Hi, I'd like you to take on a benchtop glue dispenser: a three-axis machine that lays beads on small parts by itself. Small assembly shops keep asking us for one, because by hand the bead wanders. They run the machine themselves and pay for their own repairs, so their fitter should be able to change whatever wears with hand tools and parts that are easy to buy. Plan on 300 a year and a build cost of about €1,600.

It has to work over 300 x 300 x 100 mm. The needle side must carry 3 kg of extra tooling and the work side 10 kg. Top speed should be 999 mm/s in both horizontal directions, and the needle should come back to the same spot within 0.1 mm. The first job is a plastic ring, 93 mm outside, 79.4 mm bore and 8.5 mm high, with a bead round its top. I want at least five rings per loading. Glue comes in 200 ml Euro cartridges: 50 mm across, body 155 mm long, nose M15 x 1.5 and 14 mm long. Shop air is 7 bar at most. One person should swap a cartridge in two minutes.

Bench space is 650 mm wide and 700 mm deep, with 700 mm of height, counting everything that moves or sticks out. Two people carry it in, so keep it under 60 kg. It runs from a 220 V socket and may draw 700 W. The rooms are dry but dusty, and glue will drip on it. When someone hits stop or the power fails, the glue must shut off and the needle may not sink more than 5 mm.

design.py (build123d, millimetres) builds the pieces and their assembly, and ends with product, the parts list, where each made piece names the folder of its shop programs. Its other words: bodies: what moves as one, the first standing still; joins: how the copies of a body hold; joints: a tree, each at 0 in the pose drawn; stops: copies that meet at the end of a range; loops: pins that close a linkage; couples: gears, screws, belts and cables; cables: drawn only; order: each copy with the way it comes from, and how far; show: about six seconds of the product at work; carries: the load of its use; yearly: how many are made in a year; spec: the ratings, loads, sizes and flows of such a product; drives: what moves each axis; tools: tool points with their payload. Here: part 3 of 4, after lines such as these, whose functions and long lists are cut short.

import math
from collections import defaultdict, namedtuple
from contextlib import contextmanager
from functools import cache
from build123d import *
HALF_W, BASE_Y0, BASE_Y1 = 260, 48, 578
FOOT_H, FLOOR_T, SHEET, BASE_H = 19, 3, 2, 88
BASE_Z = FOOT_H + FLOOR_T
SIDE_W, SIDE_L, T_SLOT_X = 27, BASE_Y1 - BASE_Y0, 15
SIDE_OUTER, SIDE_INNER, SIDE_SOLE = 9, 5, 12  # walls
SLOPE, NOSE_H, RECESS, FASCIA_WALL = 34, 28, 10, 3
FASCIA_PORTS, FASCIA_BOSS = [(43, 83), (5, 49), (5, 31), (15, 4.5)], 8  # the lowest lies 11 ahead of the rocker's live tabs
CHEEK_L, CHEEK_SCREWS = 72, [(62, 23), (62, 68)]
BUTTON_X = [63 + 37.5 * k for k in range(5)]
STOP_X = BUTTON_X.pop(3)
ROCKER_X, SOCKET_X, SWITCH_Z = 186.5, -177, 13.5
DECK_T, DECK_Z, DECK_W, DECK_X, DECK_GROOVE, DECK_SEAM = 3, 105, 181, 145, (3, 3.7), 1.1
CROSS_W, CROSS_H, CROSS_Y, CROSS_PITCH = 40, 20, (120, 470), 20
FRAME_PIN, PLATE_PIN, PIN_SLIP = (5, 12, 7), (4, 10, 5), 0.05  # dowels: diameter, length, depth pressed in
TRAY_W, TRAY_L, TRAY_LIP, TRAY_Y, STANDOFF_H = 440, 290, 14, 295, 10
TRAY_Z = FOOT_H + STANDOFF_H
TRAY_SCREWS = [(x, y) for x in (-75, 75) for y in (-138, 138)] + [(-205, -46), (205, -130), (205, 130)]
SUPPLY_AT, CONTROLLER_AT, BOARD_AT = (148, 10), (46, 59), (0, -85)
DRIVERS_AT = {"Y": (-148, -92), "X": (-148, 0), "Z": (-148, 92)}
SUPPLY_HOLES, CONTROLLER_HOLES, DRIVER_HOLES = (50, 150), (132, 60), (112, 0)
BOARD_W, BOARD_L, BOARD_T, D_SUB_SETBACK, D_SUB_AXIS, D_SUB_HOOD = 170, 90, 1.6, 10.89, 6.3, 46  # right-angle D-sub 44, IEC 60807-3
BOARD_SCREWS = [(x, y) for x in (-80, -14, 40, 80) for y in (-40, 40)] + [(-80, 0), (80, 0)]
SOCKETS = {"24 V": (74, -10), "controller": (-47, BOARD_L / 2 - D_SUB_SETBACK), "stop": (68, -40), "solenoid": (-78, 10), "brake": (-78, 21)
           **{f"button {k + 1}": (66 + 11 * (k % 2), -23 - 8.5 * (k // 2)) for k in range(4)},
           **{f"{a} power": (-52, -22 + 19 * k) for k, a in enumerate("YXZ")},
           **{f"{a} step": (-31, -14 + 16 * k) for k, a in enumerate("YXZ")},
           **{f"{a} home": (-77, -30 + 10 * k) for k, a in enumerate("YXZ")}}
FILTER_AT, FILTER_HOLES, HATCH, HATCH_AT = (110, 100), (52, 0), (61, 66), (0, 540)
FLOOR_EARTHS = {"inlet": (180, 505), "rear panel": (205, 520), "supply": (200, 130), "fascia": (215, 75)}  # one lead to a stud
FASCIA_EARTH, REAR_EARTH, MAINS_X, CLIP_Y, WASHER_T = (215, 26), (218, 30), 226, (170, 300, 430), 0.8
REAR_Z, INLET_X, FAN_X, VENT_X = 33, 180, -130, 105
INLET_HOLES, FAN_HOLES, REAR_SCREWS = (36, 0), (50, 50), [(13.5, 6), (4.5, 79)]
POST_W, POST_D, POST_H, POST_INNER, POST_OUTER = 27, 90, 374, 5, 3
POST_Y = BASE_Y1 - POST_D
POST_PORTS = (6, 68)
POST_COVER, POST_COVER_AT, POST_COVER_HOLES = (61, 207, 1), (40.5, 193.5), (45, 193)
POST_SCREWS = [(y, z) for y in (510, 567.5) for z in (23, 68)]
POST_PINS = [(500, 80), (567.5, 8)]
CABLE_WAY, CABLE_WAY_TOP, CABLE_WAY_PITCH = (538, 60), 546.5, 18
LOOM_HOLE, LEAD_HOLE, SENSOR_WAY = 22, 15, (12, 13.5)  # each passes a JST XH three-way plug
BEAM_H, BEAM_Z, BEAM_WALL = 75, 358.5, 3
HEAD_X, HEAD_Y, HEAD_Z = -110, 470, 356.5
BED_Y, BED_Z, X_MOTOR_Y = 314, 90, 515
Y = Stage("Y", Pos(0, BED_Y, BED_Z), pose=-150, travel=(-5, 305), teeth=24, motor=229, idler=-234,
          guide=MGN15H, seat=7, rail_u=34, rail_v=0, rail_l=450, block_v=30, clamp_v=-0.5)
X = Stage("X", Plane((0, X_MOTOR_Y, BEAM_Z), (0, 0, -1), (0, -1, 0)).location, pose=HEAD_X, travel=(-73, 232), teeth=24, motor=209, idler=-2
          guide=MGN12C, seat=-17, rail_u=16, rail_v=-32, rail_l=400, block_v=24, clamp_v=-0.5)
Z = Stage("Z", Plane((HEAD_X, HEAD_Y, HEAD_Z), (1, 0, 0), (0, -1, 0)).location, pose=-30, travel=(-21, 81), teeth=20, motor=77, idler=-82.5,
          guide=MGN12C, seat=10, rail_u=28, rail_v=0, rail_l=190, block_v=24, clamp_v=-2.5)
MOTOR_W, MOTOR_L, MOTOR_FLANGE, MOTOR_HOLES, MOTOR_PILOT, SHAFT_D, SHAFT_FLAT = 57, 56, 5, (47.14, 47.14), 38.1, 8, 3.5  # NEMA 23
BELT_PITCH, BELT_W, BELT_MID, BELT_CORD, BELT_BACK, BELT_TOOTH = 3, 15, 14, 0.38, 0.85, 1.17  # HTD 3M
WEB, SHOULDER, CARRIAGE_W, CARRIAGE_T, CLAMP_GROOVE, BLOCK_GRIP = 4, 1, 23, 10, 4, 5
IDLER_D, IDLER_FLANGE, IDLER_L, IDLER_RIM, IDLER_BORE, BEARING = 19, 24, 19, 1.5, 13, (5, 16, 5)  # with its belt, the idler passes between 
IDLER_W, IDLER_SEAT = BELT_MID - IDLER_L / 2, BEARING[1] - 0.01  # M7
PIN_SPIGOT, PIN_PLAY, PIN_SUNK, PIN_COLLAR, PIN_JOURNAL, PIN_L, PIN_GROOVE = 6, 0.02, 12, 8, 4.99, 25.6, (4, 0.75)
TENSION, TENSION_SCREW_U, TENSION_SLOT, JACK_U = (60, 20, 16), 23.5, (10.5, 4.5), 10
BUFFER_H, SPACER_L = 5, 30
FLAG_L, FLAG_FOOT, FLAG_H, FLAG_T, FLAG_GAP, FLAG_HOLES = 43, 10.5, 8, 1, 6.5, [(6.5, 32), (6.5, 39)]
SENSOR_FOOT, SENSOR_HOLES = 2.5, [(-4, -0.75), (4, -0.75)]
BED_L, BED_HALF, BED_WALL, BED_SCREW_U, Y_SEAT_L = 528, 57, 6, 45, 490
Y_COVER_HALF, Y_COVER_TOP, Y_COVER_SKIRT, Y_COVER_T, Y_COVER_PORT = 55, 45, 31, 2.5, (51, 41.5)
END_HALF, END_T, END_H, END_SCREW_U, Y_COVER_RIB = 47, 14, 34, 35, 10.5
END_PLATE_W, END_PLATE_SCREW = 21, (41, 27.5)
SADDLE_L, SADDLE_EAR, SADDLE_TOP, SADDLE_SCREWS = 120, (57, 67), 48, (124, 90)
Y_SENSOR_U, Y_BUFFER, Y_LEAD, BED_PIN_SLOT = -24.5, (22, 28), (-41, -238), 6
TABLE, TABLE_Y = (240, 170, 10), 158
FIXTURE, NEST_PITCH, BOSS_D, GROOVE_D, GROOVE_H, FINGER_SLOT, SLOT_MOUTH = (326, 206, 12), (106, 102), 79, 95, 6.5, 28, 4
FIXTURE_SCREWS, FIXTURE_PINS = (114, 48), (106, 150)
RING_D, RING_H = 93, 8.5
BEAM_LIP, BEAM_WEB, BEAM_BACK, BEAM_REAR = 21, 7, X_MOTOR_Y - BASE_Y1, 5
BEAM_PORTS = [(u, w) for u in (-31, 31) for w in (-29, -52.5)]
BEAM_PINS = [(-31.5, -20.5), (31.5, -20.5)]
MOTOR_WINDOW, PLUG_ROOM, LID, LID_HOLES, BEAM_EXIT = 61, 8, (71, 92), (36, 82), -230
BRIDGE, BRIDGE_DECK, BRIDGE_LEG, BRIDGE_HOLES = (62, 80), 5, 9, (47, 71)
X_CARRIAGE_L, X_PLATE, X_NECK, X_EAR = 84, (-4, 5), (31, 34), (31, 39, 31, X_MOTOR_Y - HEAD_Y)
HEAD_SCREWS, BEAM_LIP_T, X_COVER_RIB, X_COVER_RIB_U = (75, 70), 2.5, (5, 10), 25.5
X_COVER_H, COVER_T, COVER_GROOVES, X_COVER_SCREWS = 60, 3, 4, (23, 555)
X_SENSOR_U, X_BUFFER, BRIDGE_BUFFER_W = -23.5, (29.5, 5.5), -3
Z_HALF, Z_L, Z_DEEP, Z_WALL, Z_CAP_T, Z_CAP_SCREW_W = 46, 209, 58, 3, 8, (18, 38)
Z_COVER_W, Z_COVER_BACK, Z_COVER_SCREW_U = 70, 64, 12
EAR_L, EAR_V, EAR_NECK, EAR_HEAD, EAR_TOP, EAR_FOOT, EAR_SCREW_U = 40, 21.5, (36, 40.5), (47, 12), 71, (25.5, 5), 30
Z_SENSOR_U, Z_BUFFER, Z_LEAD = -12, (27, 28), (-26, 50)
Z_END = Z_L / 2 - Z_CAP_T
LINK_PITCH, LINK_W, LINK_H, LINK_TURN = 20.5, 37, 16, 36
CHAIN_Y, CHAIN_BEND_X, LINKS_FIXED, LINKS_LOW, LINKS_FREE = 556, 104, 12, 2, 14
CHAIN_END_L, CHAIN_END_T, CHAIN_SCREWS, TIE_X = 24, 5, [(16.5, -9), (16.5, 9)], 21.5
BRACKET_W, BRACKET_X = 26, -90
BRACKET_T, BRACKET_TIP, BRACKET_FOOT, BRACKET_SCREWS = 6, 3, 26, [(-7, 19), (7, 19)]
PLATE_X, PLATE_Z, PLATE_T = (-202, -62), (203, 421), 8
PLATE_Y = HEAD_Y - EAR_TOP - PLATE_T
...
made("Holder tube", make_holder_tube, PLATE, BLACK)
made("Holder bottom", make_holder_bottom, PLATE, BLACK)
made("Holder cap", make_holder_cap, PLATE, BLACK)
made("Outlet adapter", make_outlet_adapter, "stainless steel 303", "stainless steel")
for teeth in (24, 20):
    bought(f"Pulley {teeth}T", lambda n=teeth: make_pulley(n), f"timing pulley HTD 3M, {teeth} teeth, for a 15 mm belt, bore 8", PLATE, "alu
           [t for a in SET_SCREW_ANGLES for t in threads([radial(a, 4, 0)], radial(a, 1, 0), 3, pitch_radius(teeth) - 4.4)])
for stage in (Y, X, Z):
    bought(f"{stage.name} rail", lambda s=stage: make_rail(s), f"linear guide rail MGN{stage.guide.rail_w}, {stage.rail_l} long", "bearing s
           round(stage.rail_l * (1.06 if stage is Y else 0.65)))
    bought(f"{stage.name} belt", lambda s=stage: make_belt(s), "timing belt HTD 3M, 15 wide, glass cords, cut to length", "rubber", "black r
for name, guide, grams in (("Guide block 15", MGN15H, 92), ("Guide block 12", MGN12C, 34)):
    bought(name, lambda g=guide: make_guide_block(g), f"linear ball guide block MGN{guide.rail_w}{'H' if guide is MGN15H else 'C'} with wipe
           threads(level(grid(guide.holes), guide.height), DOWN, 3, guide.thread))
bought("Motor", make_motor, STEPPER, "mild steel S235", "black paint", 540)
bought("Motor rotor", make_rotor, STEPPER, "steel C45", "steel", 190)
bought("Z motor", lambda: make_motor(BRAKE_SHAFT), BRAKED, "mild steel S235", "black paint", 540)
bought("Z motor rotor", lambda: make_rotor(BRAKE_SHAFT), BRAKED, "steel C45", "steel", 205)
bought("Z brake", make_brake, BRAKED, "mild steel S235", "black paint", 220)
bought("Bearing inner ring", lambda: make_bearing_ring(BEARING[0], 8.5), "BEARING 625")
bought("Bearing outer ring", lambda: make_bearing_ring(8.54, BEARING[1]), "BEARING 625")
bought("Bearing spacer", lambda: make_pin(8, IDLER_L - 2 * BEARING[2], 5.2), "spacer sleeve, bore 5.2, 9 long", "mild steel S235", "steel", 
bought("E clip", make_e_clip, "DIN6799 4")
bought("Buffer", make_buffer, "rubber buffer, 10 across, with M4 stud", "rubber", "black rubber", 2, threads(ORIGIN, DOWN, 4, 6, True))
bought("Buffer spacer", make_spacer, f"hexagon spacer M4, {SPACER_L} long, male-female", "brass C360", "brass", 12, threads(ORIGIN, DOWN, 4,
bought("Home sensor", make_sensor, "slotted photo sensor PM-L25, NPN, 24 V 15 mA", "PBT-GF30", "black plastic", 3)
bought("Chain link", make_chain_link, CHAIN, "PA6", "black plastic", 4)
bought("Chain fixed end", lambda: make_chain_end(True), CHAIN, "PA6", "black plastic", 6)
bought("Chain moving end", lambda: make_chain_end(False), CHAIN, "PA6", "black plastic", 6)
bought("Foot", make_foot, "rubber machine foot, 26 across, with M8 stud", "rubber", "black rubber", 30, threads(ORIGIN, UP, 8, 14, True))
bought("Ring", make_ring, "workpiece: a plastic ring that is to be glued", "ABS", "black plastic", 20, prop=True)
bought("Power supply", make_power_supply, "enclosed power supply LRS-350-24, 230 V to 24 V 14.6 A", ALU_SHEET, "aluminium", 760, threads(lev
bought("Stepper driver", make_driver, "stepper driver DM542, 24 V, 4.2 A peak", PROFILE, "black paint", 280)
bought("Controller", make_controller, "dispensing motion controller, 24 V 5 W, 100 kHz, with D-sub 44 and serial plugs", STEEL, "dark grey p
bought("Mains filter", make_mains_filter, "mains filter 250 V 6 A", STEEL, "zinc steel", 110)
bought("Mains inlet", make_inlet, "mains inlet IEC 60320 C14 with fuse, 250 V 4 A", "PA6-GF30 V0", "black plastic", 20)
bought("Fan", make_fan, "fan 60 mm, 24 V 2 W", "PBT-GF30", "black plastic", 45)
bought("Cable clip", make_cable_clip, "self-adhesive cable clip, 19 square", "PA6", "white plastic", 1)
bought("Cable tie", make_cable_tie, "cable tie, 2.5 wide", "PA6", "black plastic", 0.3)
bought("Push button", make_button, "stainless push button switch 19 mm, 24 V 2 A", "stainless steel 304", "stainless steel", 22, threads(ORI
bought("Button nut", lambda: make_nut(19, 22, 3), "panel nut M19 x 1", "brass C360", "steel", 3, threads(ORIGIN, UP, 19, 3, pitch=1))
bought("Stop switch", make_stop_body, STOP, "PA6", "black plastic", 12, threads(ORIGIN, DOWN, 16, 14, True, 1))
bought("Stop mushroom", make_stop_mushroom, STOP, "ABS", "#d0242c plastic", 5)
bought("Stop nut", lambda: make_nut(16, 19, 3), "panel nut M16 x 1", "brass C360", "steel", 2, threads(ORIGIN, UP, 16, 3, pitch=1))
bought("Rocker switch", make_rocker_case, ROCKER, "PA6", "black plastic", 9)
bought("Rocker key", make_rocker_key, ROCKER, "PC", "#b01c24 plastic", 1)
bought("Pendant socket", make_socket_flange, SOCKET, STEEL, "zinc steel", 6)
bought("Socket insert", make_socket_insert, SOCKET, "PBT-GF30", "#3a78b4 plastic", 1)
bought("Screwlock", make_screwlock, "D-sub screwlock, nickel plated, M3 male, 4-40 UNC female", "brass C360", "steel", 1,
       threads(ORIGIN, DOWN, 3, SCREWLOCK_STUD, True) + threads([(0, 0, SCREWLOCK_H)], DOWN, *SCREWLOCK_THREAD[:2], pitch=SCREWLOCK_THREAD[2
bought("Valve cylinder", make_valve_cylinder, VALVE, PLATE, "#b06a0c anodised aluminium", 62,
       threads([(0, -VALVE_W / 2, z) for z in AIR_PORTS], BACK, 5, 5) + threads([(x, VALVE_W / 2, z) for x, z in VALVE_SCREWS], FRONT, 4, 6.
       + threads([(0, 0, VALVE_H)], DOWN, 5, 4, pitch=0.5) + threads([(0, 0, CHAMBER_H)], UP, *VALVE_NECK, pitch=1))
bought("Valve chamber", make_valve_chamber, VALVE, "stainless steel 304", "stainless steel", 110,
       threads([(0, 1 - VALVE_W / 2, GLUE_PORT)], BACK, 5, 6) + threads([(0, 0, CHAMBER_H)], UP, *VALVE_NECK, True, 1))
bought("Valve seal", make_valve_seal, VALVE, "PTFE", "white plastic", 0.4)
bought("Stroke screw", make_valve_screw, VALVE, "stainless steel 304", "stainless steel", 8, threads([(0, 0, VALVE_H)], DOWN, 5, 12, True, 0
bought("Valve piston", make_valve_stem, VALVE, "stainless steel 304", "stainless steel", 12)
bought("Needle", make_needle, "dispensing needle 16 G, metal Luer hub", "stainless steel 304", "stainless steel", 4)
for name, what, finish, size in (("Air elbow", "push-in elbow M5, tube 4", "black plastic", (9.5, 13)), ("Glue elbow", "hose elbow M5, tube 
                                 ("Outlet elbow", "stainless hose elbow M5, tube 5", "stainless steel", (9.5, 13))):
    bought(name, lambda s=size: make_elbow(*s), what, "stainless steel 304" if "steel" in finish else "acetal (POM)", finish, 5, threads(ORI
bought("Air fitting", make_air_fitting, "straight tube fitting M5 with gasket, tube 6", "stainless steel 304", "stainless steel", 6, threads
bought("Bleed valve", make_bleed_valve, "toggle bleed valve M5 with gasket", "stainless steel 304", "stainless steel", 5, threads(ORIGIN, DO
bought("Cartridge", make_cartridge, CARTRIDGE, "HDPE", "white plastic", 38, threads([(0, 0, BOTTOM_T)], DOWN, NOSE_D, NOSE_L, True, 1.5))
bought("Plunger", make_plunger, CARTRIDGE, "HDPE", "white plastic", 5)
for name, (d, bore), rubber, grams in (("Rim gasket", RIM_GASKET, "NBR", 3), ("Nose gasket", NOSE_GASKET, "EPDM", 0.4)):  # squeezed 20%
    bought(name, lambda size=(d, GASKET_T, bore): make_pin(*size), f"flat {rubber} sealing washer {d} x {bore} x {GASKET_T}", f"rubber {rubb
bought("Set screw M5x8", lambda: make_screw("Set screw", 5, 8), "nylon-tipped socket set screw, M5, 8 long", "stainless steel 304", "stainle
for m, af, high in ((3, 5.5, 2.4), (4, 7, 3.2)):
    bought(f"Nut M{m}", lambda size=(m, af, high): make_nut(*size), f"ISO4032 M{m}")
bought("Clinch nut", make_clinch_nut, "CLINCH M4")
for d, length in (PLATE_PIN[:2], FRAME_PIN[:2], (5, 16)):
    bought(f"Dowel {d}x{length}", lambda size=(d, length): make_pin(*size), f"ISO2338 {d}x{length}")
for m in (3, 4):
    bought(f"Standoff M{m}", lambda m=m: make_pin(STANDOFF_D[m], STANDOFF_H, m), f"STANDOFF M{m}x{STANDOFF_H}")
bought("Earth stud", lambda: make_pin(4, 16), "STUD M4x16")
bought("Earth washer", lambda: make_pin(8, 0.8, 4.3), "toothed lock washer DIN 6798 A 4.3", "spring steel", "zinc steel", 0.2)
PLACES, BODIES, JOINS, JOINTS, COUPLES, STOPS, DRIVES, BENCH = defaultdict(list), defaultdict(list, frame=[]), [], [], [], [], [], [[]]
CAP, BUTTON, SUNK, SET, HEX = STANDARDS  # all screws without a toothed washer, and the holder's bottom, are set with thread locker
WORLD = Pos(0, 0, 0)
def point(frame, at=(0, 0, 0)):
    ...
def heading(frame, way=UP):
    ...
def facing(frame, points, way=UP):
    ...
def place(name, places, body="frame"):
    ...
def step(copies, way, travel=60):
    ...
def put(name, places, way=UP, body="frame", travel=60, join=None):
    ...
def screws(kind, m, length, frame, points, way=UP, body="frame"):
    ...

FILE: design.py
def panel_screws(frame, points, way):
    """Toothed washers lock these screws and bite through the coat, which earths the panel."""
    put("Earth washer", facing(frame, points, way), heading(frame, way), travel=10)
    screws(BUTTON, 4, 10, frame, moved(points, way, WASHER_T), way)


def fit_dowels(pin, frame, points, way, into, body="frame"):
    d, length, sunk = pin
    put(f"Dowel {d}x{length}", facing(frame, moved(points, way, -sunk), way), heading(frame, way), body, length, (into, "press"))


def fit_earth(at, wall, panel):
    put("Earth stud", at, heading(at, DOWN), travel=20, join=(panel, "press"))
    put("Earth washer", at * Pos(0, 0, wall), heading(at), travel=20)
    put("Nut M4", at * Pos(0, 0, wall + WASHER_T), heading(at), travel=20)


@contextmanager
def group(name, way, travel=60):
    """What is put together inside is built aside, and then comes in as one."""
    BENCH.append([])
    yield
    steps = BENCH.pop()
    BENCH[0].append({"group": name, "steps": steps})
    step([f"@{name}"], way, travel)


def carriage_frame(stage):
    return stage.frame * Pos(0, stage.pose, 0)


def motor_frame(stage):
    """The Z motor's plug looks to the left, the others' toward their idlers."""
    return stage.frame * Pos(0, stage.motor, 0) * Rot(0, 0, -90 * (stage is Z))


def fit_guides(stage, on, moves, end):
    guide = stage.guide
    put(f"{stage.name} rail", [stage.frame * Pos(s * stage.rail_u, stage.rail_v, stage.seat) for s in SIDES], heading(stage.frame), on)
    screws(CAP, 3, guide.rail_h, stage.frame, level(rail_screws(stage), stage.seat + guide.rail_h - 4.5), body=on)
    for v in (-end * stage.block_v, end * stage.block_v):
        run = stage.rail_l / 2 + end * (stage.rail_v - stage.pose - v) + guide.block_l
        put(f"Guide block {guide.rail_w}", [carriage_frame(stage) * Pos(s * stage.rail_u, v, stage.seat) for s in SIDES], heading(stage.frame, (0, end, 0)), moves, run)


def fit_tensioner(stage, on, kind=BUTTON):
    """The block that carries the idler's pin: on the beam's face, but under the Y bed and behind the Z body."""
    axle = stage.frame * Pos(idler_u(stage), stage.idler, 0)
    way, heads = (UP, 0) if stage is X else (DOWN, -TENSION[2])
    with group(f"{stage.name} tensioner", heading(axle, way), 40):
        put("Tension block", axle, body=on)
        put("Idler pin", axle, heading(axle), on)
        screws(SET, 4, 6, axle, [(0, (PIN_PLAY - PIN_SPIGOT) / 2 - 6, -PIN_SUNK / 2)], FRONT, on)
    screws(kind, 4, 25, stage.frame, level(tension_screws(stage), heads), way, on)


def fit_belt(stage, on, moves):
    """The belt is closed round pulley and idler on the bench, where the pad's screws lie open; all then goes onto the shaft and the slack pin."""
    a, frame, out, back = stage.name, stage.frame, heading(stage.frame), heading(stage.frame, DOWN)
    shaft, axle = frame * Pos(0, stage.motor, 0), frame * Pos(idler_u(stage), stage.idler, 0)
    grip = carriage_frame(stage) * Pos(clamp_u(stage), stage.clamp_v, BELT_MID) * Rot(180 * (stage is X), 0, 0)
    with group(f"{a} loop", out, 60):
        with group(f"{a} pulley", out, 40):
            pulley, = put(f"Pulley {stage.teeth}T", shaft * Pos(0, 0, BELT_MID), out, f"{a} rotor")
            for angle in SET_SCREW_ANGLES:
                screws(SET, 3, 4, shaft, [radial(angle, SHAFT_FLAT + 4, BELT_MID)], radial(angle, 1, 0), f"{a} rotor")
        with group(f"{a} idler", out, 60):
            wheel, = put("Idler", axle * Pos(0, 0, IDLER_W), out, f"{a} idler")
            for w, way in ((IDLER_W, back), (IDLER_W + IDLER_L - BEARING[2], out)):
                if way is out:
                    put("Bearing spacer", axle * Pos(0, 0, IDLER_W + BEARING[2]), out, on, 20)
                inner, outer = step(place("Bearing inner ring", axle * Pos(0, 0, w), on) + place("Bearing outer ring", axle * Pos(0, 0, w), f"{a} idler"), way, 20)
                JOINS.append([outer, wheel, "press"])  # a light press with retaining compound, against a shoulder
        belt, = put(f"{a} belt", frame * Pos(0, 0, BELT_MID), "wound", on)
        clamp, = put("Belt clamp", grip, heading(grip), moves, 25)
        put("Belt pad", grip, heading(grip, RIGHT), moves, 10)
        screws(BUTTON, 3, 10, grip, pad_screws(PAD_BACK), RIGHT, moves)
    inward = -1 if stage is X else 1
    put("E clip", axle * Pos(0, 0, CLIP_W) * Rot(0, 0, 90 * inward), heading(frame, (0, -inward, 0)), on, 12)
    return pulley, wheel, belt, clamp


def fit_drive(stage, on, moves, carriage, speed):
    """Motor, pulley, idler, belt, clamp, carriage and flag of one axis."""
    a, frame, out, back = stage.name, stage.frame, heading(stage.frame), heading(stage.frame, DOWN)
    shaft, axle, slide = frame * Pos(0, stage.motor, 0), frame * Pos(idler_u(stage), stage.idler, 0), carriage_frame(stage)
    rotor, idler = f"{a} rotor", f"{a} idler"
    case, braked = motor_frame(stage), stage is Z
    motor = place("Z motor" if braked else "Motor", case, on) + place("Z motor rotor" if braked else "Motor rotor", shaft, rotor)
    step(motor + (place("Z brake", case, on) if braked else []), back, 100)
    screws(CAP, 4, 12, frame, level(motor_screws(stage), -MOTOR_FLANGE), DOWN, on)
    if stage is not X:  # these belts run under their carriages
        pulley, wheel, belt, clamp = fit_belt(stage, on, moves)
    put(carriage, slide, out, moves, 80)
    screws(CAP, 3, 8, slide, level(block_screws(stage), stage.seat + stage.guide.height + BLOCK_GRIP), body=moves)
    if stage is X:
        pulley, wheel, belt, clamp = fit_belt(stage, on, moves)
        screws(CAP, 3, 25, slide, level(clamp_screws(stage), BELT_MID + BELT_W / 2), body=moves)
    else:
        screws(CAP, 3, 8, slide, level(clamp_screws(stage), CARRIAGE_TOP - 3.5), body=moves)
    put("Flag", slide * FLAGS[a], out, moves)
    screws(BUTTON, 3, 6, slide, moved(flag_screws(stage), UP, FLAG_T), body=moves)

    lead = stage.teeth * BELT_PITCH
    JOINTS.append({"name": a, "type": "slide", "on": on, "moves": moves, "at": point(slide, (0, 0, stage.seat + 5)), "axis": heading(frame, BACK), "range": stage.travel})
    JOINTS.extend({"name": body, "type": "hinge", "on": on, "moves": body, "at": point(at, (0, 0, BELT_MID)), "axis": out} for body, at in ((rotor, shaft), (idler, axle)))
    COUPLES.append({"follows": rotor, "drive": a, "ratio": 360 / lead, "between": [pulley, clamp], "belt": belt})
    COUPLES.append({"follows": idler, "drive": rotor, "between": [wheel, pulley], "belt": belt})
    # 1.2 N m holding and 0.85 N m up to 300 rpm, at the pulley's pitch radius; at 999 mm/s about 0.6 N m is left
    DRIVES.append({"joint": a, "by": motor, "rated": round(850 / pitch_radius(stage.teeth)), "peak": int(1200 / pitch_radius(stage.teeth)), "speed": speed, "brake": braked})


def fit_jack(stage, tip, length, kind, body="frame"):
    """The screw that pushes the tension block away from the motor."""
    name = f"Jack screw M4x{length}"
    if kind == HEX:
        bought(name, lambda: make_screw(HEX, 4, length), f"{STANDARDS[HEX]} M4x{length}", finish="stainless steel")
    else:
        bought(name, lambda: make_screw(CAP, 4, length), f"fully threaded socket cap screw, M4, {length} long", "bolt steel 23MnB4", "blackened steel", length / 10,
               threads(ORIGIN, DOWN, 4, length, True))
    put(name, facing(stage.frame, [(idler_u(stage) + JACK_U, tip - length, JACK_W)], FRONT), heading(stage.frame, FRONT), body, length + 2)


def fit_bush(d, length, at, way, wall, body="frame"):
    name = f"Cable bush {d:.0f}x{length}"
    if name not in PIECES:
        bought(name, lambda: make_cable_bush(d, length), f"push-in grommet for a hole of {d}, {length} long", "rubber", "black rubber", round(d / 12, 1))
    put(name, facing(WORLD, [at], way), way, body, length + 2, (wall, "press"))


def fit_sensor(stage, body="frame"):
    at = stage.frame * SENSORS[stage.name]
    put("Home sensor", at, heading(at, BACK), body, 20)
    screws(BUTTON, 3, 8, at, [(u, SENSOR_FOOT, w) for u, w in SENSOR_HOLES], BACK, body)


def fit_buffer(stage, end, at, carriage, body="frame", spacer=False):
    """A rubber buffer at one end of the stroke (0 or 1), screwed in at a point of the axis' frame."""
    seat, = facing(stage.frame, [at], FRONT if end else BACK)
    if spacer:
        put("Buffer spacer", seat, heading(seat), body, 10)
    buffer, = put("Buffer", seat * Pos(0, 0, SPACER_L * spacer), heading(seat), body, 10)
    STOPS.append({"joint": stage.name, "at": stage.travel[end], "between": [carriage, buffer]})


# Base frame. Dowels set every joint from the Y bed to the beam square; the screws only hold them shut
put("Left side", Pos(-HALF_W, BASE_Y0, BASE_Z))
for name, y in zip(("front cross member", "rear cross member"), CROSS_Y):
    with group(name, RIGHT):
        at = Pos(0, y, CROSS_Z)
        bar, = put("Cross member", at)
        for s in SIDES:
            fit_dowels(FRAME_PIN, at, [(s * CROSS_L / 2, 0, 0)], (s, 0, 0), bar)
        fit_dowels(PLATE_PIN, at, [BED_PIN], UP, bar)
fit_bush(LOOM_HOLE, 5, (SIDE_W - HALF_W, CABLE_WAY[0], BASE_Z + CABLE_WAY[1]), RIGHT, "Left side-1")
put("Right side", Pos(HALF_W, BASE_Y0, BASE_Z), RIGHT)
for name, s in (("Left side-1", -1), ("Right side-1", 1)):
    screws(CAP, 6, 16, WORLD, [(s * (CROSS_L / 2 + SIDE_INNER), y, CROSS_Z) for y in CROSS_SCREW_Y], (s, 0, 0))
    fit_dowels(FRAME_PIN, WORLD, [(s * HALF_W, y, BASE_Z + z) for y, z in POST_PINS], (s, 0, 0), name)
put("Cable clip", [Pos(CROSS_L / 2, y, BASE_Z + REAR_Z + INLET_TABS["L"][1]) for y in CLIP_Y], LEFT, travel=10, join=("Right side-1", "glue"))

# Y axis
put("Y bed", Y.frame)
screws(CAP, 4, 12, Y.frame, level(BED_SCREWS, BED_RIB - 4))
fit_bush(LEAD_HOLE, BED_RIB, point(Y.frame, (*Y_LEAD, 0)), DOWN, "Y bed-1")
fit_guides(Y, "frame", "table", 1)
fit_tensioner(Y, "frame", HEX)  # with a deck drawn out, a spanner reaches these and the jack screw from the side
fit_drive(Y, "frame", "table", "Saddle", 999)
fit_jack(Y, CROSS_Y[0] - CROSS_W / 2 - BED_Y, 35, HEX)  # on the cross member
for end, s in enumerate(SIDES):
    with group(f"Y end {end + 1}", UP, 60):
        put("Y end block", Y.frame * Rot(0, 0, 180 * end) * Pos(0, -Y_END - END_T / 2, BED_RIB))
        fit_buffer(Y, end, (-s * Y_BUFFER[0], s * Y_END, Y_BUFFER[1]), "Saddle-1", spacer=True)
        if not end:
            fit_sensor(Y)
screws(CAP, 4, 35, Y.frame, level(END_SCREWS, BED_RIB + END_H - 5))

# Floor and electrics. Studs, standoffs and clinch nuts are self-clinching: the sheet flows into their undercut
TRAY = Pos(0, TRAY_Y, TRAY_Z + SHEET)
BOARD, CONTROLLER = TRAY * Pos(*BOARD_AT, STANDOFF_H - SHEET), TRAY * Pos(*CONTROLLER_AT) * Rot(0, 0, -90)
with group("floor", DOWN, 80):
    put("Floor", Pos(0, FLOOR_Y, FOOT_H))
    put("Standoff M4", facing(WORLD, level(TRAY_POSTS, FOOT_H)), DOWN, join=("Floor-1", "press"))
    for at in FLOOR_EARTHS.values():
        fit_earth(Pos(*at, FOOT_H), FLOOR_T, "Floor-1")
    put("Earth stud", facing(WORLD, level(FILTER_STUDS, FOOT_H)), DOWN, join=("Floor-1", "press"))
    put("Mains filter", Pos(*FILTER_AT, BASE_Z))
    put("Earth washer", facing(WORLD, level(FILTER_STUDS, BASE_Z + 2)))
    put("Nut M4", facing(WORLD, level(FILTER_STUDS, BASE_Z + 2 + WASHER_T)))
    with group("tray", UP, 60):
        put("Tray", Pos(0, TRAY_Y, TRAY_Z))
        put("Standoff M3", facing(TRAY, level(BOARD_POSTS, -SHEET)), DOWN, join=("Tray-1", "press"))
        put("Clinch nut", facing(TRAY, level(UNIT_SCREWS, -SHEET), DOWN), DOWN, join=("Tray-1", "press"))
        put("Power supply", TRAY * Pos(*SUPPLY_AT))
        screws(BUTTON, 4, 6, TRAY, level(grid(SUPPLY_HOLES, SUPPLY_AT), -SHEET), DOWN)
        put("Stepper driver", [TRAY * Pos(*at) for at in DRIVERS_AT.values()])
        put("Controller", CONTROLLER)
        screws(BUTTON, 4, 10, TRAY, level(UNIT_SCREWS, 4))
        put("Interface board", BOARD)
        screws(BUTTON, 3, 6, BOARD, level(BOARD_SCREWS, BOARD_T))
    screws(BUTTON, 4, 8, TRAY, level(TRAY_SCREWS, 0))
panel_screws(WORLD, level(FLOOR_SCREWS, FOOT_H), DOWN)
put("Motor lid", Pos(*HATCH_AT, FOOT_H - SHEET) * Rot(0, 0, 90), DOWN, travel=10)
screws(BUTTON, 3, 6, WORLD, level(HATCH_SCREWS, FOOT_H - SHEET), DOWN)
put("Foot", facing(WORLD, level(FEET, FOOT_H)), DOWN, travel=20)

# Fascia and rear panel
FASCIA, REAR = Pos(0, 0, BASE_Z), Pos(0, BASE_Y1 + SHEET, BASE_Z) * Rot(90, 0, 0)
ROCKER_AT, SOCKET_AT = (FASCIA * Pos(x, RECESS, SWITCH_Z) * Rot(90, 0, 0) for x in (ROCKER_X, SOCKET_X))
INLET = REAR * Pos(INLET_X, REAR_Z, 0) * Rot(0, 180, 0)
with group("fascia", FRONT, 60):
    put("Fascia", FASCIA)
    fit_earth(FASCIA * Pos(*FASCIA_EARTH), FASCIA_WALL, "Fascia-1")
    outward = heading(on_slope(0))
    put("Push button", [FASCIA * on_slope(x) for x in BUTTON_X], outward)
    step(place("Stop switch", FASCIA * on_slope(STOP_X)) + place("Stop mushroom", FASCIA * on_slope(STOP_X)), outward)
    for nut, xs in (("Button nut", BUTTON_X), ("Stop nut", [STOP_X])):
        put(nut, [FASCIA * on_slope(x) * Pos(0, 0, -FASCIA_WALL - 3) for x in xs], INTO_SLOPE, travel=45)
    step(place("Rocker switch", ROCKER_AT) + place("Rocker key", ROCKER_AT), FRONT)
    JOINS.append(["Rocker switch-1", "Fascia-1", "snap"])
    step(place("Pendant socket", SOCKET_AT) + place("Socket insert", SOCKET_AT), FRONT)
    JOINS.append(["Socket insert-1", "Pendant socket-1", "crimp"])
    put("Screwlock", facing(FASCIA, moved(SOCKET_SCREWS, FRONT, 1), FRONT), FRONT, travel=10)
for s in SIDES:
    put("Cheek", Plane.YZ.offset(s * (HALF_W + SHEET / 2) - SHEET / 2).location * Pos(0, BASE_Z), (s, 0, 0))
    panel_screws(FASCIA, [(s * (HALF_W + SHEET), y, z) for y, z in FASCIA_PORTS + CHEEK_SCREWS], (s, 0, 0))

with group("rear panel", BACK, 60):
    put("Rear panel", REAR)
    put("Clinch nut", facing(REAR, level(DECK_FIXINGS, SHEET)), FRONT, travel=10, join=("Rear panel-1", "press"))
    fit_earth(REAR * Pos(*REAR_EARTH), SHEET, "Rear panel-1")
    put("Mains inlet", INLET, BACK)
    screws(BUTTON, 3, 8, INLET, level(grid(INLET_HOLES), 3))
    put("Nut M3", facing(INLET, level(grid(INLET_HOLES), -SHEET), DOWN), FRONT)
    put("Fan", REAR * Pos(FAN_X, REAR_Z, SHEET), FRONT)
    screws(BUTTON, 4, 25, REAR, level(grid(FAN_HOLES, (FAN_X, REAR_Z)), 0), DOWN)
    put("Nut M4", facing(REAR, level(grid(FAN_HOLES, (FAN_X, REAR_Z)), SHEET + 15)), FRONT)
panel_screws(REAR, level(REAR_FIXINGS, 0), DOWN)

# Y cover, table and fixture
put("Y cover", Y.frame)
for turn in (0, 180):
    end = Y.frame * Rot(0, 0, turn) * Pos(0, -BED_L / 2, 0) * Rot(90, 0, 0)
    put("Y end plate", end * Pos(0, END_PLATE_W), heading(end))
    screws(BUTTON, 4, 10, end, level(both_sides([END_PLATE_SCREW]), SHEET))
    screws(BUTTON, 3, 8, end, level(both_sides([Y_COVER_PORT]), SHEET))
TABLE_AT = Pos(0, TABLE_Y, BED_Z + SADDLE_TOP)
FIXTURE_AT = TABLE_AT * Pos(0, 0, TABLE[2])
RING_AT = (-NEST_PITCH[0], NEST_PITCH[1] / 2)
fit_dowels(PLATE_PIN, TABLE_AT, level(grid((SADDLE_SCREWS[0], 0), SADDLE_AT), 0), UP, "Saddle-1", "table")
put("Table plate", TABLE_AT, body="table")
screws(CAP, 5, 16, TABLE_AT, level(grid(SADDLE_SCREWS, SADDLE_AT), TABLE[2] - 5.5), body="table")
put("Dowel 5x16", facing(TABLE_AT, level(grid(FIXTURE_PINS)[::3], 0)), body="table", join=("Table plate-1", "press"))
put("Fixture", FIXTURE_AT, body="table")
screws(CAP, 5, 16, FIXTURE_AT, level(grid(FIXTURE_SCREWS), FIXTURE[2] - 5), body="table")

# Bridge and X axis: left post, beam and right post go sideways onto their dowels, which carry them while they are screwed
post_to_base = lambda s: screws(CAP, 6, 16, WORLD, [(s * (HALF_W + POST_INNER), y, BASE_Z + z) for y, z in POST_SCREWS], (s, 0, 0))
post_to_beam = lambda s: screws(CAP, 6, 16, X.frame, [(u, s * (HALF_W + POST_INNER), w) for u, w in BEAM_PORTS], (0, s, 0))
with group("left post", LEFT):
    put("Left post", Pos(-HALF_W, POST_Y, BASE_Z))
    fit_sensor(X)
    for y, z in grid((0, CABLE_WAY_PITCH), (CABLE_WAY_TOP, BEAM_Z)):
        fit_bush(LEAD_HOLE, 8, (-HALF_W, y, z), RIGHT, "Left post-1")
    fit_bush(LOOM_HOLE, 5, (-HALF_W - POST_INNER, CABLE_WAY[0], BASE_Z + CABLE_WAY[1]), LEFT, "Left post-1")
    BENCH[-1][-1] = {"put": BENCH[-1][-1]["put"], "path": [(-6, 0, 0), (0, 0, -80)]}  # up the open foot of the post
post_to_base(-1)
with group("beam", RIGHT):
    put("Beam", X.frame)
    for s in SIDES:
        fit_dowels(FRAME_PIN, X.frame, [(u, s * HALF_W, w) for u, w in BEAM_PINS], (0, s, 0), "Beam-1")
    fit_bush(LEAD_HOLE, 8, (BEAM_EXIT, CHAIN_Y, BEAM_Z + BEAM_H / 2), UP, "Beam-1")
    fit_bush(LEAD_HOLE, 8, point(X.frame, (*COIL_LEAD, BEAM_BACK)), BACK, "Beam-1")
    fit_guides(X, "frame", "head", -1)
    fit_tensioner(X, "frame")
post_to_beam(-1)
put("Right post", Pos(HALF_W, POST_Y, BASE_Z), RIGHT)
post_to_base(1)
post_to_beam(1)
for s in SIDES:
    top = Pos(s * (HALF_W + POST_W / 2), POST_Y, BASE_Z + POST_H)
    put("Post cap", top)
    screws(BUTTON, 4, 10, top, [(0, y, SHEET) for y in POST_PORTS])
put("Motor mount", X.frame * Pos(0, X.motor, 0), FRONT)
screws(CAP, 4, 30, X.frame, level(grid(BRIDGE_HOLES, (0, X.motor)), BRIDGE_DECK))
fit_buffer(X, 1, (0, X.motor - BRIDGE[1] / 2, BRIDGE_BUFFER_W), "X carriage-1")
fit_drive(X, "frame", "head", "X carriage", 999)
screws(CAP, 4, 20, X.frame, [(idler_u(X) + JACK_U, -HALF_W - POST_INNER, JACK_W)], FRONT)  # jack screw, through the post
fit_buffer(X, 0, (X_BUFFER[0], -HALF_W, X_BUFFER[1]), "X carriage-1", spacer=True)
put("Motor lid", X.frame * Pos(0, LID_V, BEAM_BACK - SHEET), BACK)
screws(BUTTON, 3, 8, X.frame, level(grid(LID_HOLES, (0, LID_V)), BEAM_BACK - SHEET), DOWN)
X_COVER = X.frame * Pos(0, 0, X_MOTOR_Y - POST_Y)
put("X cover", X_COVER, FRONT)  # for service it is lifted 10 and drawn out sideways behind the head
screws(BUTTON, 3, 8, X_COVER, level(grid(X_COVER_SCREWS), COVER_T))

# Z axis
put("Dowel 4x10", facing(Z.frame, level(grid((0, HEAD_SCREWS[1]), HEAD_AT), -6)), FRONT, "head", join=("X carriage-1", "press"))
put("Z body", Z.frame, FRONT, "head")
screws(CAP, 4, 12, Z.frame, level(grid(HEAD_SCREWS, HEAD_AT), Z_RIB - 6), body="head")
fit_guides(Z, "head", "slide", 1)
fit_tensioner(Z, "head")
fit_drive(Z, "head", "slide", "Z carriage", 300)  # upwards; downwards the controller keeps it to 60
fit_jack(Z, HEAD_AT[1] - X_EAR[1], 60, CAP, "head")  # on the X carriage
SLIDE, Z_BUSH = carriage_frame(Z), point(Z.frame, (Z_LEAD[0], Z_L / 2, Z_LEAD[1]))
put("Z ear", [SLIDE * Pos(0, EAR_V, CARRIAGE_TOP) * Rot(0, 0, turn) for turn in (0, 180)], FRONT, "slide")
screws(CAP, 4, 12, SLIDE, level(EAR_SCREWS, CARRIAGE_TOP + EAR_FOOT[1]), body="slide")
for end, (name, s) in enumerate((("Z bottom cap", -1), ("Z top cap", 1))):
    with group(name.lower(), (0, 0, s), 40):
        put(name, Z.frame * Pos(0, s * Z_CAP_V, 0), body="head")
        fit_buffer(Z, end, (Z_BUFFER[0], s * Z_END, Z_BUFFER[1]), "Z carriage-1", "head")
        if end:
            fit_sensor(Z, "head")
            fit_bush(LEAD_HOLE, Z_CAP_T, Z_BUSH, UP, "Z top cap-1", "head")
for s in SIDES:
    screws(BUTTON, 3, 8, Z.frame, [(s * Z_HALF, k * Z_CAP_V, w) for k in SIDES for w in Z_CAP_SCREW_W], (s, 0, 0), "head")
put("Z cover", Z.frame * Pos(0, 0, Z_COVER_BACK), FRONT, "head")
screws(BUTTON, 3, 8, Z.frame, level(Z_COVER_SCREWS, Z_COVER_BACK + COVER_T), body="head")

# Cable chain. Every link is hinged; those that never leave the beam are counted with the frame, and the last one with the head


def chain_angles(x):
    """The direction of each free link with the head at x: flat on the beam, round the bend, and straight back to the head."""
    shift, tilt = x / (2 * LINK_PITCH), 0
    for _ in range(60):
        angles = [min(max(LINK_TURN * (k + 1 - LINKS_LOW - shift), 0), 180 + tilt) for k in range(LINKS_FREE)]
        ahead, rise = (sum(LINK_PITCH * f(math.radians(a)) for a in angles) for f in (math.cos, math.sin))
        shift -= (CHAIN_START + ahead - CHAIN_END_X - x) / (2 * LINK_PITCH)
        tilt += (CHAIN_Z + rise - CHAIN_TOP) / 4
    return angles


def chain_bends(x):
    angles = chain_angles(x)
    return [b - a for a, b in zip([0, *angles], angles)]


def chain_pose(x):
    """All hinges but the last, which closes the loop."""
    return {f"link {k + 1}": round(now - drawn, 3) for k, (now, drawn) in enumerate(zip(chain_bends(x)[:-1], chain_bends(0)))}


BRACKET = Pos(BRACKET_X, HEAD_Y, HEAD_TOP) * Rot(0, 0, 90)
LINKS, pivot = [], Pos(CHAIN_START - LINKS_FIXED * LINK_PITCH, CHAIN_Y, CHAIN_Z)
last, = put("Chain fixed end", pivot)
screws(CAP, 3, 8, WORLD, level(CHAIN_ANCHOR, CHAIN_Z - LINK_H / 2 + CHAIN_END_T - 2))
CARRIERS = ["frame"] * LINKS_FIXED + [f"link {k + 1}" for k in range(LINKS_FREE)] + ["head"]
for before, body, bend in zip(["frame", *CARRIERS], CARRIERS, [0] * LINKS_FIXED + [round(b) for b in chain_bends(0)] + [0]):
    pivot = pivot * Rot(0, -bend, 0)
    link, = put("Chain link", pivot, RIGHT if body == "frame" else "opened", body, 20)
    if body == before:
        JOINS.append([link, last, "snap"])
    elif body != "head":
        JOINTS.append({"name": body, "type": "hinge", "on": before, "moves": body, "at": point(pivot), "axis": FRONT, "limp": True,
                       "range": [-bend - 2 * (body == CARRIERS[-2]), LINK_TURN - bend]})
    LINKS.append((body, pivot))
    last, pivot = link, pivot * Pos(LINK_PITCH, 0, 0)
put("Chain moving end", pivot, LEFT, "head", 20, join=(last, "snap"))
put("Chain bracket", BRACKET, body="head")
screws(SUNK, 4, 12, BRACKET, [(-w, u, BRACKET_T) for u, w in BRACKET_SCREWS], body="head")
put("Nut M3", facing(WORLD, level(CHAIN_TOW, HEAD_TOP + BRACKET_RISE - CHAIN_END_T)), DOWN, "head", 10)
screws(BUTTON, 3, 8, WORLD, level(CHAIN_TOW, HEAD_TOP + BRACKET_RISE + BRACKET_TIP), body="head")
for name, way, body in (("Chain fixed end", -1, "frame"), ("Chain moving end", 1, "head")):  # strain relief
    put("Cable tie", PLACES[name][0] * Pos(way * TIE_X, 0, 0), "tied", body, join=(f"{name}-1", "tie"))
next(j for j in JOINTS if j["name"] == "X")["after"] = dict(list(chain_pose(X.travel[0]).items())[:LINKS_LOW])

# Air supply, behind the bridge
for name, x in (("Filter regulator", FILTER_REG_X), ("Glue regulator", REGULATOR_X)):
    bowl = x == FILTER_REG_X
    bought(name, lambda b=bowl: make_regulator(b), f"miniature air {'filter regulator' if bowl else 'regulator'} M5 with gauge and bracket, 10 bar", "zinc", "dark grey paint", 130 if bowl else 100)
    put(name, Pos(x, AIR_Y, BEAM_Z), BACK)
    screws(BUTTON, 4, 8, WORLD, [(x + dx, BASE_Y1 + 3.5, BEAM_Z + dz) for dx, dz in AIR_LUGS], BACK)
bought("Solenoid valve", make_solenoid, "5/2 solenoid valve M5, 24 V 2.5 W, 8 bar", PLATE, "aluminium", 120)
put("Solenoid valve", Pos(SOLENOID_X, BASE_Y1, BEAM_Z), BACK)
screws(CAP, 3, 25, WORLD, [(SOLENOID_X + x, BASE_Y1 + 20, BEAM_Z + z) for x, z in SOLENOID_HOLES], BACK)

# Tool plate with valve and holder
TOOL, VALVE_AT, HOLDER = Pos(HEAD_X, PLATE_Y + PLATE_T, EAR_Z) * Rot(90, 0, 0), Pos(VALVE_X, VALVE_Y, VALVE_Z), Pos(HOLDER_X, HOLDER_Y, HOLDER_Z)
AIR_ELBOWS = [VALVE_AT * Pos(0, -VALVE_W / 2, z) * Rot(90, 0, turn) for z, turn in zip(AIR_PORTS, (130, 115))]
VALVE_SEAT, COLLAR, ADAPTER, HOLDER_TOP = Pos(VALVE_X, PLATE_Y, VALVE_Z) * Rot(90, 0, 0), Pos(HOLDER_X, HOLDER_Y, COLLAR_Z), HOLDER * Pos(0, 0, ADAPTER_KEYED), HOLDER * Pos(0, 0, HOLDER_L)
GLUE_ELBOW, OUTLET_ELBOW = VALVE_AT * Pos(0, 1 - VALVE_W / 2, GLUE_PORT) * Rot(90, 0, 170), ADAPTER * Pos(0, 0, -ADAPTER_L) * Rot(180, 0, 90)
with group("tool plate", FRONT):
    put("Tool plate", TOOL, body="slide")
    fit_dowels(PLATE_PIN, TOOL, level(VALVE_PINS, PLATE_T), UP, "Tool plate-1", "slide")
    put("Holder clamp", COLLAR, FRONT, "slide")
    screws(SUNK, 5, 16, TOOL, level(COLLAR_SCREWS, 0), DOWN, "slide")
screws(CAP, 4, 10, TOOL, level(grid((2 * PLATE_SCREW_U, PLATE_PITCH)), PLATE_T - 4), body="slide")
with group("valve", FRONT):
    put("Valve bracket", VALVE_SEAT, body="slide")
    step([*(place(name, VALVE_AT, "slide")[0] for name in ("Valve cylinder", "Valve chamber", "Valve seal", "Stroke screw")), *place("Valve piston", VALVE_AT, "valve piston")], FRONT)
    screws(CAP, 4, 30, VALVE_SEAT, level(VALVE_SCREWS, VALVE_SCREW_SUNK), DOWN, "slide")
    put("Air elbow", AIR_ELBOWS, FRONT, "slide")
    put("Glue elbow", GLUE_ELBOW, FRONT, "slide")
    put("Needle", VALVE_AT, DOWN, "slide", 20, join=("Valve chamber-1", "press"))  # a Luer lock: its taper is wedged by a quarter turn
screws(CAP, 4, 16, VALVE_SEAT, level(FLANGE_SCREWS, VALVE_FLANGE[1]), body="slide")
with group("holder", UP, 130):
    put("Holder tube", HOLDER * Pos(0, 0, BOTTOM_FLANGE), body="slide", join=("Holder clamp-1", "clamp"))
    put("Holder bottom", HOLDER, DOWN, "slide")
    with group("cartridge", UP, HOLDER_L + ADAPTER_L):  # to change it, the adapter is pushed up 15 in its key and the cartridge is unscrewed by its rim
        put("Outlet adapter", ADAPTER, body="slide")
        put("Nose gasket", ADAPTER * Pos(0, 0, -NOSE_DEPTH), body="slide")
        step(place("Cartridge", HOLDER, "slide") + place("Plunger", HOLDER * Pos(0, 0, PLUNGER_Z), "slide"), UP)
    put("Outlet elbow", OUTLET_ELBOW, DOWN, "slide")
    with group("holder cap", UP, 40):
        put("Holder cap", HOLDER_TOP, body="slide")
        put("Rim gasket", HOLDER_TOP * Pos(0, 0, -GASKET_T), DOWN, "slide")
        for name, at in zip(("Air fitting", "Bleed valve"), CAP_PORTS):
            put(name, HOLDER_TOP * Pos(*at, CAP_TOP), body="slide")
screws(CAP, 4, 20, COLLAR, [(PINCH_X, COLLAR_LUG[1], COLLAR_T / 2)], FRONT, "slide")
screws(SET, 5, 8, COLLAR, [(0, -HOLDER_D / 2 - 8, COLLAR_T / 2)], FRONT, "slide")  # finger tight: it only keeps the holder's height while the collar is open
put("Ring", FIXTURE_AT * Pos(*RING_AT, FIXTURE[2] - GROOVE_H), body="table", join=("Fixture-1", "rests"))
JOINTS.append({"name": "valve", "type": "slide", "on": "slide", "moves": "valve piston", "at": point(VALVE_AT, (0, 0, 54)), "axis": UP, "range": [0, VALVE_LIFT]})
STOPS += [{"joint": "valve", "at": at, "between": ["Valve piston-1", other]} for at, other in ((0, "Valve chamber-1"), (VALVE_LIFT, "Stroke screw-1"))]
DRIVES.append({"joint": "valve", "by": ["Valve cylinder-1", "Valve piston-1"], "rated": 70, "peak": 100, "speed": 100, "brake": False})  # at 5 and 7 bar

# The post covers and the decks go on last, when all leads are laid in and plugged
for s in SIDES:
    at = Plane((s * (HALF_W + POST_COVER[2]), POST_Y + POST_COVER_AT[0], BASE_Z + POST_COVER_AT[1]), BACK, (-s, 0, 0)).location
    put("Post cover", at, heading(at), travel=20)
    screws(BUTTON, 3, 6, at, level(grid(POST_COVER_HOLES), POST_COVER[2]))
put("Deck panel", [Pos(s * DECK_X, BASE_Y1 + SHEET, DECK_Z) * Rot(0, 0, 90) for s in SIDES], BACK, travel=SIDE_L + 10)
panel_screws(REAR, level(DECK_FIXINGS, -DECK_T), DOWN)

# ---------------------------------------------------------------- cables and tubes

CABLES = []  # plugs, ferrules and ring lugs are left off the ends


def run(d, corners, body="frame"):
    """Points and directions along a line of corners, each rounded to a little over three diameters."""
    corners = [Vector(*c) for c in corners]
    ways = [(b - a).normalized() for a, b in zip(corners, corners[1:])]
    spots = [(corners[0], ways[0])]
    for corner, a, b in zip(corners[1:], ways, ways[1:]):
        back = 3.3 * d * math.tan(math.radians(a.get_angle(b)) / 2)
        spots += [(corner - a * back, a), (corner + b * back, b)]
    return [[body, [round(c, 2) for c in at], [round(c, 3) for c in way]] for at, way in [*spots, (corners[-1], ways[-1])]]


def cable(d, colour, corners, *more):
    CABLES.append({"d": d, "finish": colour if colour == "clear" else f"{colour} plastic", "through": [*(run(d, corners) if corners else []), *(p for part in more for p in part)]})


def hop(a, b, z):
    return [a, (*a[:2], z), (*b[:2], z), b]


def socket(name, pin=0, above=0):
    return point(BOARD, (SOCKETS[name][0] + pin, SOCKETS[name][1], BOARD_T + above))


def down_to(at, z):
    return [(*at[:2], z), at]


def through_chain(lane):
    return [[body, point(at, (LINK_PITCH / 2, lane, 0)), heading(at, RIGHT)] for body, at in (LINKS[0], *LINKS[LINKS_FIXED - 1:])]


def loop(body, *spots):
    return [[body, at, way] for at, way in spots]


def into(elbow, reach, way=LEFT):
    return [["slide", point(elbow, (reach, 0, 9)), heading(elbow, way)]]


terminal = {name: point(TRAY * Pos(*SUPPLY_AT), at) for name, at in SUPPLY_TERMINALS.items()}
driver = {(a, name): point(TRAY * Pos(*at), plug) for a, at in DRIVERS_AT.items() for name, plug in DRIVER_PLUGS.items()}
controller = {name: point(CONTROLLER, at) for name, at in CONTROLLER_PLUGS.items()}
inlet = {name: point(INLET, (*at, -28)) for name, at in INLET_TABS.items()}
earth = {name: (*at, BASE_Z + 6) for name, at in FLOOR_EARTHS.items()}

# Mains: inlet, rocker (insulated receptacles), filter, supply. The incoming earth has a stud to itself, and so has each bond
for pole, colour, s in (("L", "brown", 1), ("N", "blue", -1)):
    (x, y, z), lane, tab = inlet[pole], MAINS_X + 2 * s, FILTER_AT[0] + 10 * s
    upper, lower = (point(ROCKER_AT, (7 * s, k * 3.5, -28)) for k in (1, -1))
    cable(2.6, colour, [inlet[pole], (x, 538, z), (lane, 520 + 4 * s, z), (lane, 110, z), (upper[0], 60, upper[2]), upper])
    cable(2.6, colour, [lower, (lower[0], 51 + 3 * s, lower[2]), (tab, 51 + 3 * s, BASE_Z + 18), (tab, FILTER_AT[1] - 30, BASE_Z + 18)])
    cable(2.6, colour, [(tab, FILTER_AT[1] + 30, BASE_Z + 18), (tab, 145, BASE_Z + 18), (terminal[pole][0], 180, 66), *down_to(terminal[pole], 66)])
cable(2.6, "green", [inlet["PE"], (INLET_X, 535, inlet["PE"][2]), earth["inlet"]])
cable(2.6, "green", [earth["supply"], (208, 138, 50), (195, 160, 73), (terminal["PE"][0], 185, 73), *down_to(terminal["PE"], 73)])
cable(2.6, "green", [earth["rear panel"], (REAR_EARTH[0], 545, 36), point(REAR, (*REAR_EARTH, SHEET + 6))])
cable(2.6, "green", [earth["fascia"], (FASCIA_EARTH[0], 50, 38), (*FASCIA_EARTH, BASE_Z + FASCIA_WALL + 6)])

# 24 V and signals in the base
cable(3, "red", hop(terminal["+"], socket("24 V", -2.5, 10), 74))
cable(3, "black", [*down_to(terminal["-"], 68)[::-1], (125, 192, 68), *down_to(socket("24 V", 2.5, 10), 68)])
for k, a in enumerate(DRIVERS_AT):
    cable(4, "red", hop(socket(f"{a} power"), driver[a, "power"], 73))
    cable(3.5, "grey", hop(socket(f"{a} step"), driver[a, "step"], 79))
D_SUB = socket("controller", above=D_SUB_AXIS)
cable(6, "grey", None, loop("frame", (D_SUB, BACK), (*moved([D_SUB], BACK, D_SUB_SETBACK + D_SUB_HOOD), BACK), ((-55, 334, D_SUB[2]), BACK), (controller["board"], RIGHT)))
cable(4, "grey", [point(SOCKET_AT, (0, 0, -9)), point(SOCKET_AT, (0, 0, -45)), (-213, 130, 46), (-213, 432, 46), (-75, 432, 46), (-50, *controller["pendant"][1:]), controller["pendant"]])
for k, x in enumerate([*BUTTON_X, STOP_X]):
    tabs = level(grid((6, 8)), -36) if x == STOP_X else level(grid((6, 0)), -34)
    for n, tab in enumerate(tabs):
        start, pad = point(FASCIA * on_slope(x), tab), socket("stop" if x == STOP_X else f"button {k + 1}", 2.5 * (n - (len(tabs) - 1) / 2))
        z = start[2] - 8
        cable(1.5, "yellow" if n % 2 else "white", [start, (start[0], start[1] + 8, z), (start[0], 70, z), (pad[0], 150, z), *down_to(pad, z)])
cable(3, "black", [point(REAR, (FAN_X + 30, REAR_Z, 10)), (-62, 570, 55), (-62, 440, 55), (-62, 400, 64), *down_to(socket("fan"), 64)])


def to_the_post(name, x, z, gate):
    """From a socket on the board, under the rear cross member and through the left side's grommet (gate: y, z), into the post."""
    return [*down_to(socket(name), z)[::-1], (x, 270, z), (x, 400, z), (x, 445, 64), (x, 495, 64), (x - 30, *gate), (THIN_LANE, *gate)]


def into_chain(at, z, lane):
    """Up through the grommet in the beam's top, and into a lane of the chain."""
    return [(*at, z), (*at, CHAIN_Z), (CHAIN_MOUTH - 4, CHAIN_Y + lane, CHAIN_Z), (CHAIN_MOUTH + 4, CHAIN_Y + lane, CHAIN_Z)]


THIN_LANE, THICK_LANE, IN_BEAM, CHAIN_MOUTH, CHAIN_OUT = -274, -280, -253, -206, -104
COIL_X, COIL_Z, LOW_WAY, HIGH_WAY = COIL_LEAD[1], BEAM_Z - COIL_LEAD[0], BEAM_Z - CABLE_WAY_PITCH / 2, BEAM_Z + CABLE_WAY_PITCH / 2
cable(3, "black", [*to_the_post("solenoid", -69, 89, (544.5, 83.5)), (THIN_LANE, 549, LOW_WAY - 3), (-220, 549, LOW_WAY - 3), (-180, 555, COIL_Z), (COIL_X, 555, COIL_Z),
                   (COIL_X, 590, COIL_Z), (SOLENOID_X + 72, 590, COIL_Z)])

# Motors, brake and home sensors
motor_plug = {s.name: point(motor_frame(s), MOTOR_PLUG) for s in (Y, X, Z)}
brake_lead = point(motor_frame(Z), BRAKE_LEAD)
sensor_lead = {s.name: point(s.frame * SENSORS[s.name], at) for s, at in ((Y, (-6.7, 2, 5.5)), (X, (0, 0, 5.5)), (Z, (5, 8, 8.5)))}
Y_BUSH = point(Y.frame, (*Y_LEAD, 0))
cable(5, "black", [*down_to(driver["Y", "motor"], 86)[::-1], (-92, 171, 86), (-92, 405, 86), (-92, 445, 56), (-92, 472, 42), (0, 472, 42), motor_plug["Y"]])
cable(5, "black", [*down_to(driver["X", "motor"], 80)[::-1], (-212, 263, 80), (-212, 400, 80), (-212, 445, 58), (-212, 497, 58), (-212, 535, 78.5), (THICK_LANE, 535, 78.5),
                   (THICK_LANE, 544.5, LOW_WAY + 1.5), (60, 544.5, LOW_WAY + 1.5), (140, 563, BEAM_Z), motor_plug["X"]])
cable(5, "black", [*down_to(driver["Z", "motor"], 80)[::-1], (-195, 400, 80), (-195, 445, 58), (-195, 497, 58), (-195, 541, 78.5), (THICK_LANE, 541, 78.5), (THICK_LANE, 549.3, 200),
                   (THICK_LANE, 549.3, HIGH_WAY), (IN_BEAM, 549.3, HIGH_WAY), *into_chain((-231, 558.5), HIGH_WAY, -4)], through_chain(-4),
      run(5, [(CHAIN_OUT, CHAIN_Y - 4, CHAIN_TOP), (-170, CHAIN_Y - 4, 458), (-170, *motor_plug["Z"][1:]), motor_plug["Z"]], "head"))
cable(3, "black", [*to_the_post("brake", -74, 85, (540.5, 87)), (THIN_LANE, 539.5, 345), (THIN_LANE, 543.5, HIGH_WAY - 2.5), (IN_BEAM, 543.5, HIGH_WAY - 2.5),
                   *into_chain((-227.5, 553), HIGH_WAY - 2.5, -10)], through_chain(-10),
      run(3, [(CHAIN_OUT, brake_lead[1], CHAIN_TOP), (-150, brake_lead[1], 460), (-150, *brake_lead[1:]), brake_lead], "head"))
cable(2.5, "grey", [sensor_lead["Y"], (Y_BUSH[0], *sensor_lead["Y"][1:]), (*Y_BUSH[:2], 110), (*Y_BUSH[:2], 62), (-77, 150, 62), *down_to(socket("Y home"), 62)])
cable(2.5, "grey", [*to_the_post("X home", -84, 97, (531.5, 83.5)), (THIN_LANE, 531.5, 330), (THIN_LANE, sensor_lead["X"][1], 364), (THIN_LANE, *sensor_lead["X"][1:]), sensor_lead["X"]])
cable(2.5, "grey", [*to_the_post("Z home", -79, 93, (535.5, 87)), (THIN_LANE, 535.5, 350), (THIN_LANE, 543.5, HIGH_WAY + 2.5), (IN_BEAM, 543.5, HIGH_WAY + 2.5),
                    *into_chain((-232.5, 552.5), HIGH_WAY + 2.5, -13.4)], through_chain(-13.4),
      run(2.5, [(CHAIN_OUT, CHAIN_Y - 13.4, CHAIN_TOP), (Z_BUSH[0], CHAIN_Y - 13.4, CHAIN_TOP), (*Z_BUSH[:2], 470), (*Z_BUSH[:2], sensor_lead["Z"][2]), sensor_lead["Z"]], "head"))

# Air and glue
cable(6, "red", [(FILTER_REG_X + 26, AIR_Y, BEAM_Z), (REGULATOR_X - 26, AIR_Y, BEAM_Z)])
cable(4, "clear", [(REGULATOR_X - 19, AIR_Y + 14, BEAM_Z), (REGULATOR_X - 19, 625, BEAM_Z), (SOLENOID_X, 625, BEAM_Z), (SOLENOID_X, BASE_Y1 + 28, BEAM_Z)])
cable(6, "#f0503c", [(REGULATOR_X + 26, AIR_Y, BEAM_Z), (-131, AIR_Y, BEAM_Z), (-131, 604, CHAIN_Z), (-255, 604, CHAIN_Z), (-255, CHAIN_Y + 6, CHAIN_Z), (-215, CHAIN_Y + 6, CHAIN_Z), (-190, CHAIN_Y + 2.5, CHAIN_Z)],
      through_chain(2.5), loop("head", ((-125, CHAIN_Y + 2.5, CHAIN_TOP), LEFT), ((-180, 510, 470), FRONT)),
      loop("slide", ((-148, 440, 508), (0.3, -0.7, 0.65)), ((-149, 388, 543), (-0.45, -0.9, 0)), (point(HOLDER_TOP, (0, 0, CAP_TOP + 14)), DOWN)))
cable(4, "clear", [(SOLENOID_X + 8, 588, BEAM_Z + 21), (SOLENOID_X + 8, 588, 408), (-232, 594, 408), (-232, CHAIN_Y + 11, 405), (-190, CHAIN_Y + 8, CHAIN_Z)], through_chain(8),
      loop("head", ((-130, CHAIN_Y + 8, CHAIN_TOP), LEFT), ((-188, 515, 477), FRONT), ((-152, 440, 481), (0.45, -0.9, 0))),
      loop("slide", ((-127, 388, 458), (0.3, -0.4, -0.85)), ((-112, 372, 360), (0.1, -0.15, -1))), into(AIR_ELBOWS[1], 13))
cable(4, "clear", [(SOLENOID_X - 8, 588, BEAM_Z + 21), (SOLENOID_X - 8, 588, CHAIN_Z), (-222, 598, CHAIN_Z), (-222, CHAIN_Y + 14, CHAIN_Z), (-190, CHAIN_Y + 12.5, CHAIN_Z)], through_chain(12.5),
      loop("head", ((-135, CHAIN_Y + 12.5, CHAIN_TOP), LEFT), ((-210, 500, 445), (-0.2, -0.9, -0.35))),
      loop("slide", ((-219, 408, 412), (0, -1, -0.1)), ((-198, 387.3, 411), RIGHT), ((-158, 387.3, 410), RIGHT), ((-130, 384, 402), (0.75, -0.25, -0.6)), ((-118, 368, 368), (0.25, -0.3, -0.9)), ((-108, 345, 290), (0.1, -0.2, -1))),
      into(AIR_ELBOWS[0], 13))
cable(5, "clear", None, into(OUTLET_ELBOW, 13, RIGHT), loop("slide", ((-163, 322, 262), (0.35, 0, -1)), ((-135, 324, 240), (0.95, 0.05, -0.25))), into(GLUE_ELBOW, 25))

# ---------------------------------------------------------------- the robot at work


def glue_cycle():
    """Brings the table in, lays a bead round the ring, crosses to the far edge of the last nest and brings the table out."""
    now, steps = {"X": 0, "Y": 0, "Z": 0, "valve": 0}, []
    rolls = [k * LINK_PITCH / 4 for k in range(-14, 46)]

    def go(seconds, **to):
        start, end = dict(now), {**now, **to}
        low, high = sorted((start["X"], end["X"]))
        marks = [(x - start["X"]) / (end["X"] - start["X"]) for x in rolls if low + 0.5 < x < high - 0.5]  # the chain rolls link by link
        shares = [*sorted(marks), 1]
        for before, share in zip([0, *shares], shares):
            now.update({a: round(start[a] + share * (end[a] - start[a]), 2) for a in now})
            steps.append({"move": {**now, **chain_pose(now["X"])}, "seconds": round(seconds * (share - before), 3), "steady": True})

    x, y, r = RING_AT[0] - VALVE_X, VALVE_Y - TABLE_Y - RING_AT[1], (RING_D + BOSS_D) / 4
    bead = BED_Z + SADDLE_TOP + TABLE[2] + FIXTURE[2] - GROOVE_H + RING_H + 1 - (VALVE_Z - NEEDLE_L)
    go(0.4, Z=60)
    go(0.7, X=x, Y=y - r)
    go(1.4, Z=bead)
    go(0.1, valve=VALVE_LIFT)
    for angle in range(-70, 271, 20):
        dx, dy, _ = radial(angle, r, 0)
        go(0.12, X=round(x + dx, 1), Y=round(y + dy, 1))
    go(0.1, valve=0)
    go(0.3, Z=60)
    go(1.0, X=x + 2 * NEST_PITCH[0] + r, Y=y + NEST_PITCH[1])
    go(1.2, X=0, Y=0)
    go(1.1, Z=0)
    return steps

def copies(name):
    return [at * SHAPES[name]() for at in PLACES[name]]


if __name__ == "__main__":
    assembly = Compound(children=[
        *copies("Left side"),  # Left side
        *copies("Cross member"),  # Cross member
        *copies("Dowel 5x12"),  # Dowel 5x12
        *copies("Dowel 4x10"),  # Dowel 4x10
        *copies("Cable bush 22x5"),  # Cable bush 22x5
        *copies("Right side"),  # Right side
        *copies("Cap screw M6x16"),  # Cap screw M6x16
        *copies("Cable clip"),  # Cable clip
        *copies("Y bed"),  # Y bed
        *copies("Cap screw M4x12"),  # Cap screw M4x12
        *copies("Cable bush 15x8"),  # Cable bush 15x8
        *copies("Y rail"),  # Y rail
        *copies("Cap screw M3x10"),  # Cap screw M3x10
        *copies("Guide block 15"),  # Guide block 15
        *copies("Tension block"),  # Tension block
        *copies("Idler pin"),  # Idler pin
        *copies("Set screw M4x6"),  # Set screw M4x6
        *copies("Hexagon screw M4x25"),  # Hexagon screw M4x25
        *copies("Motor"),  # Motor
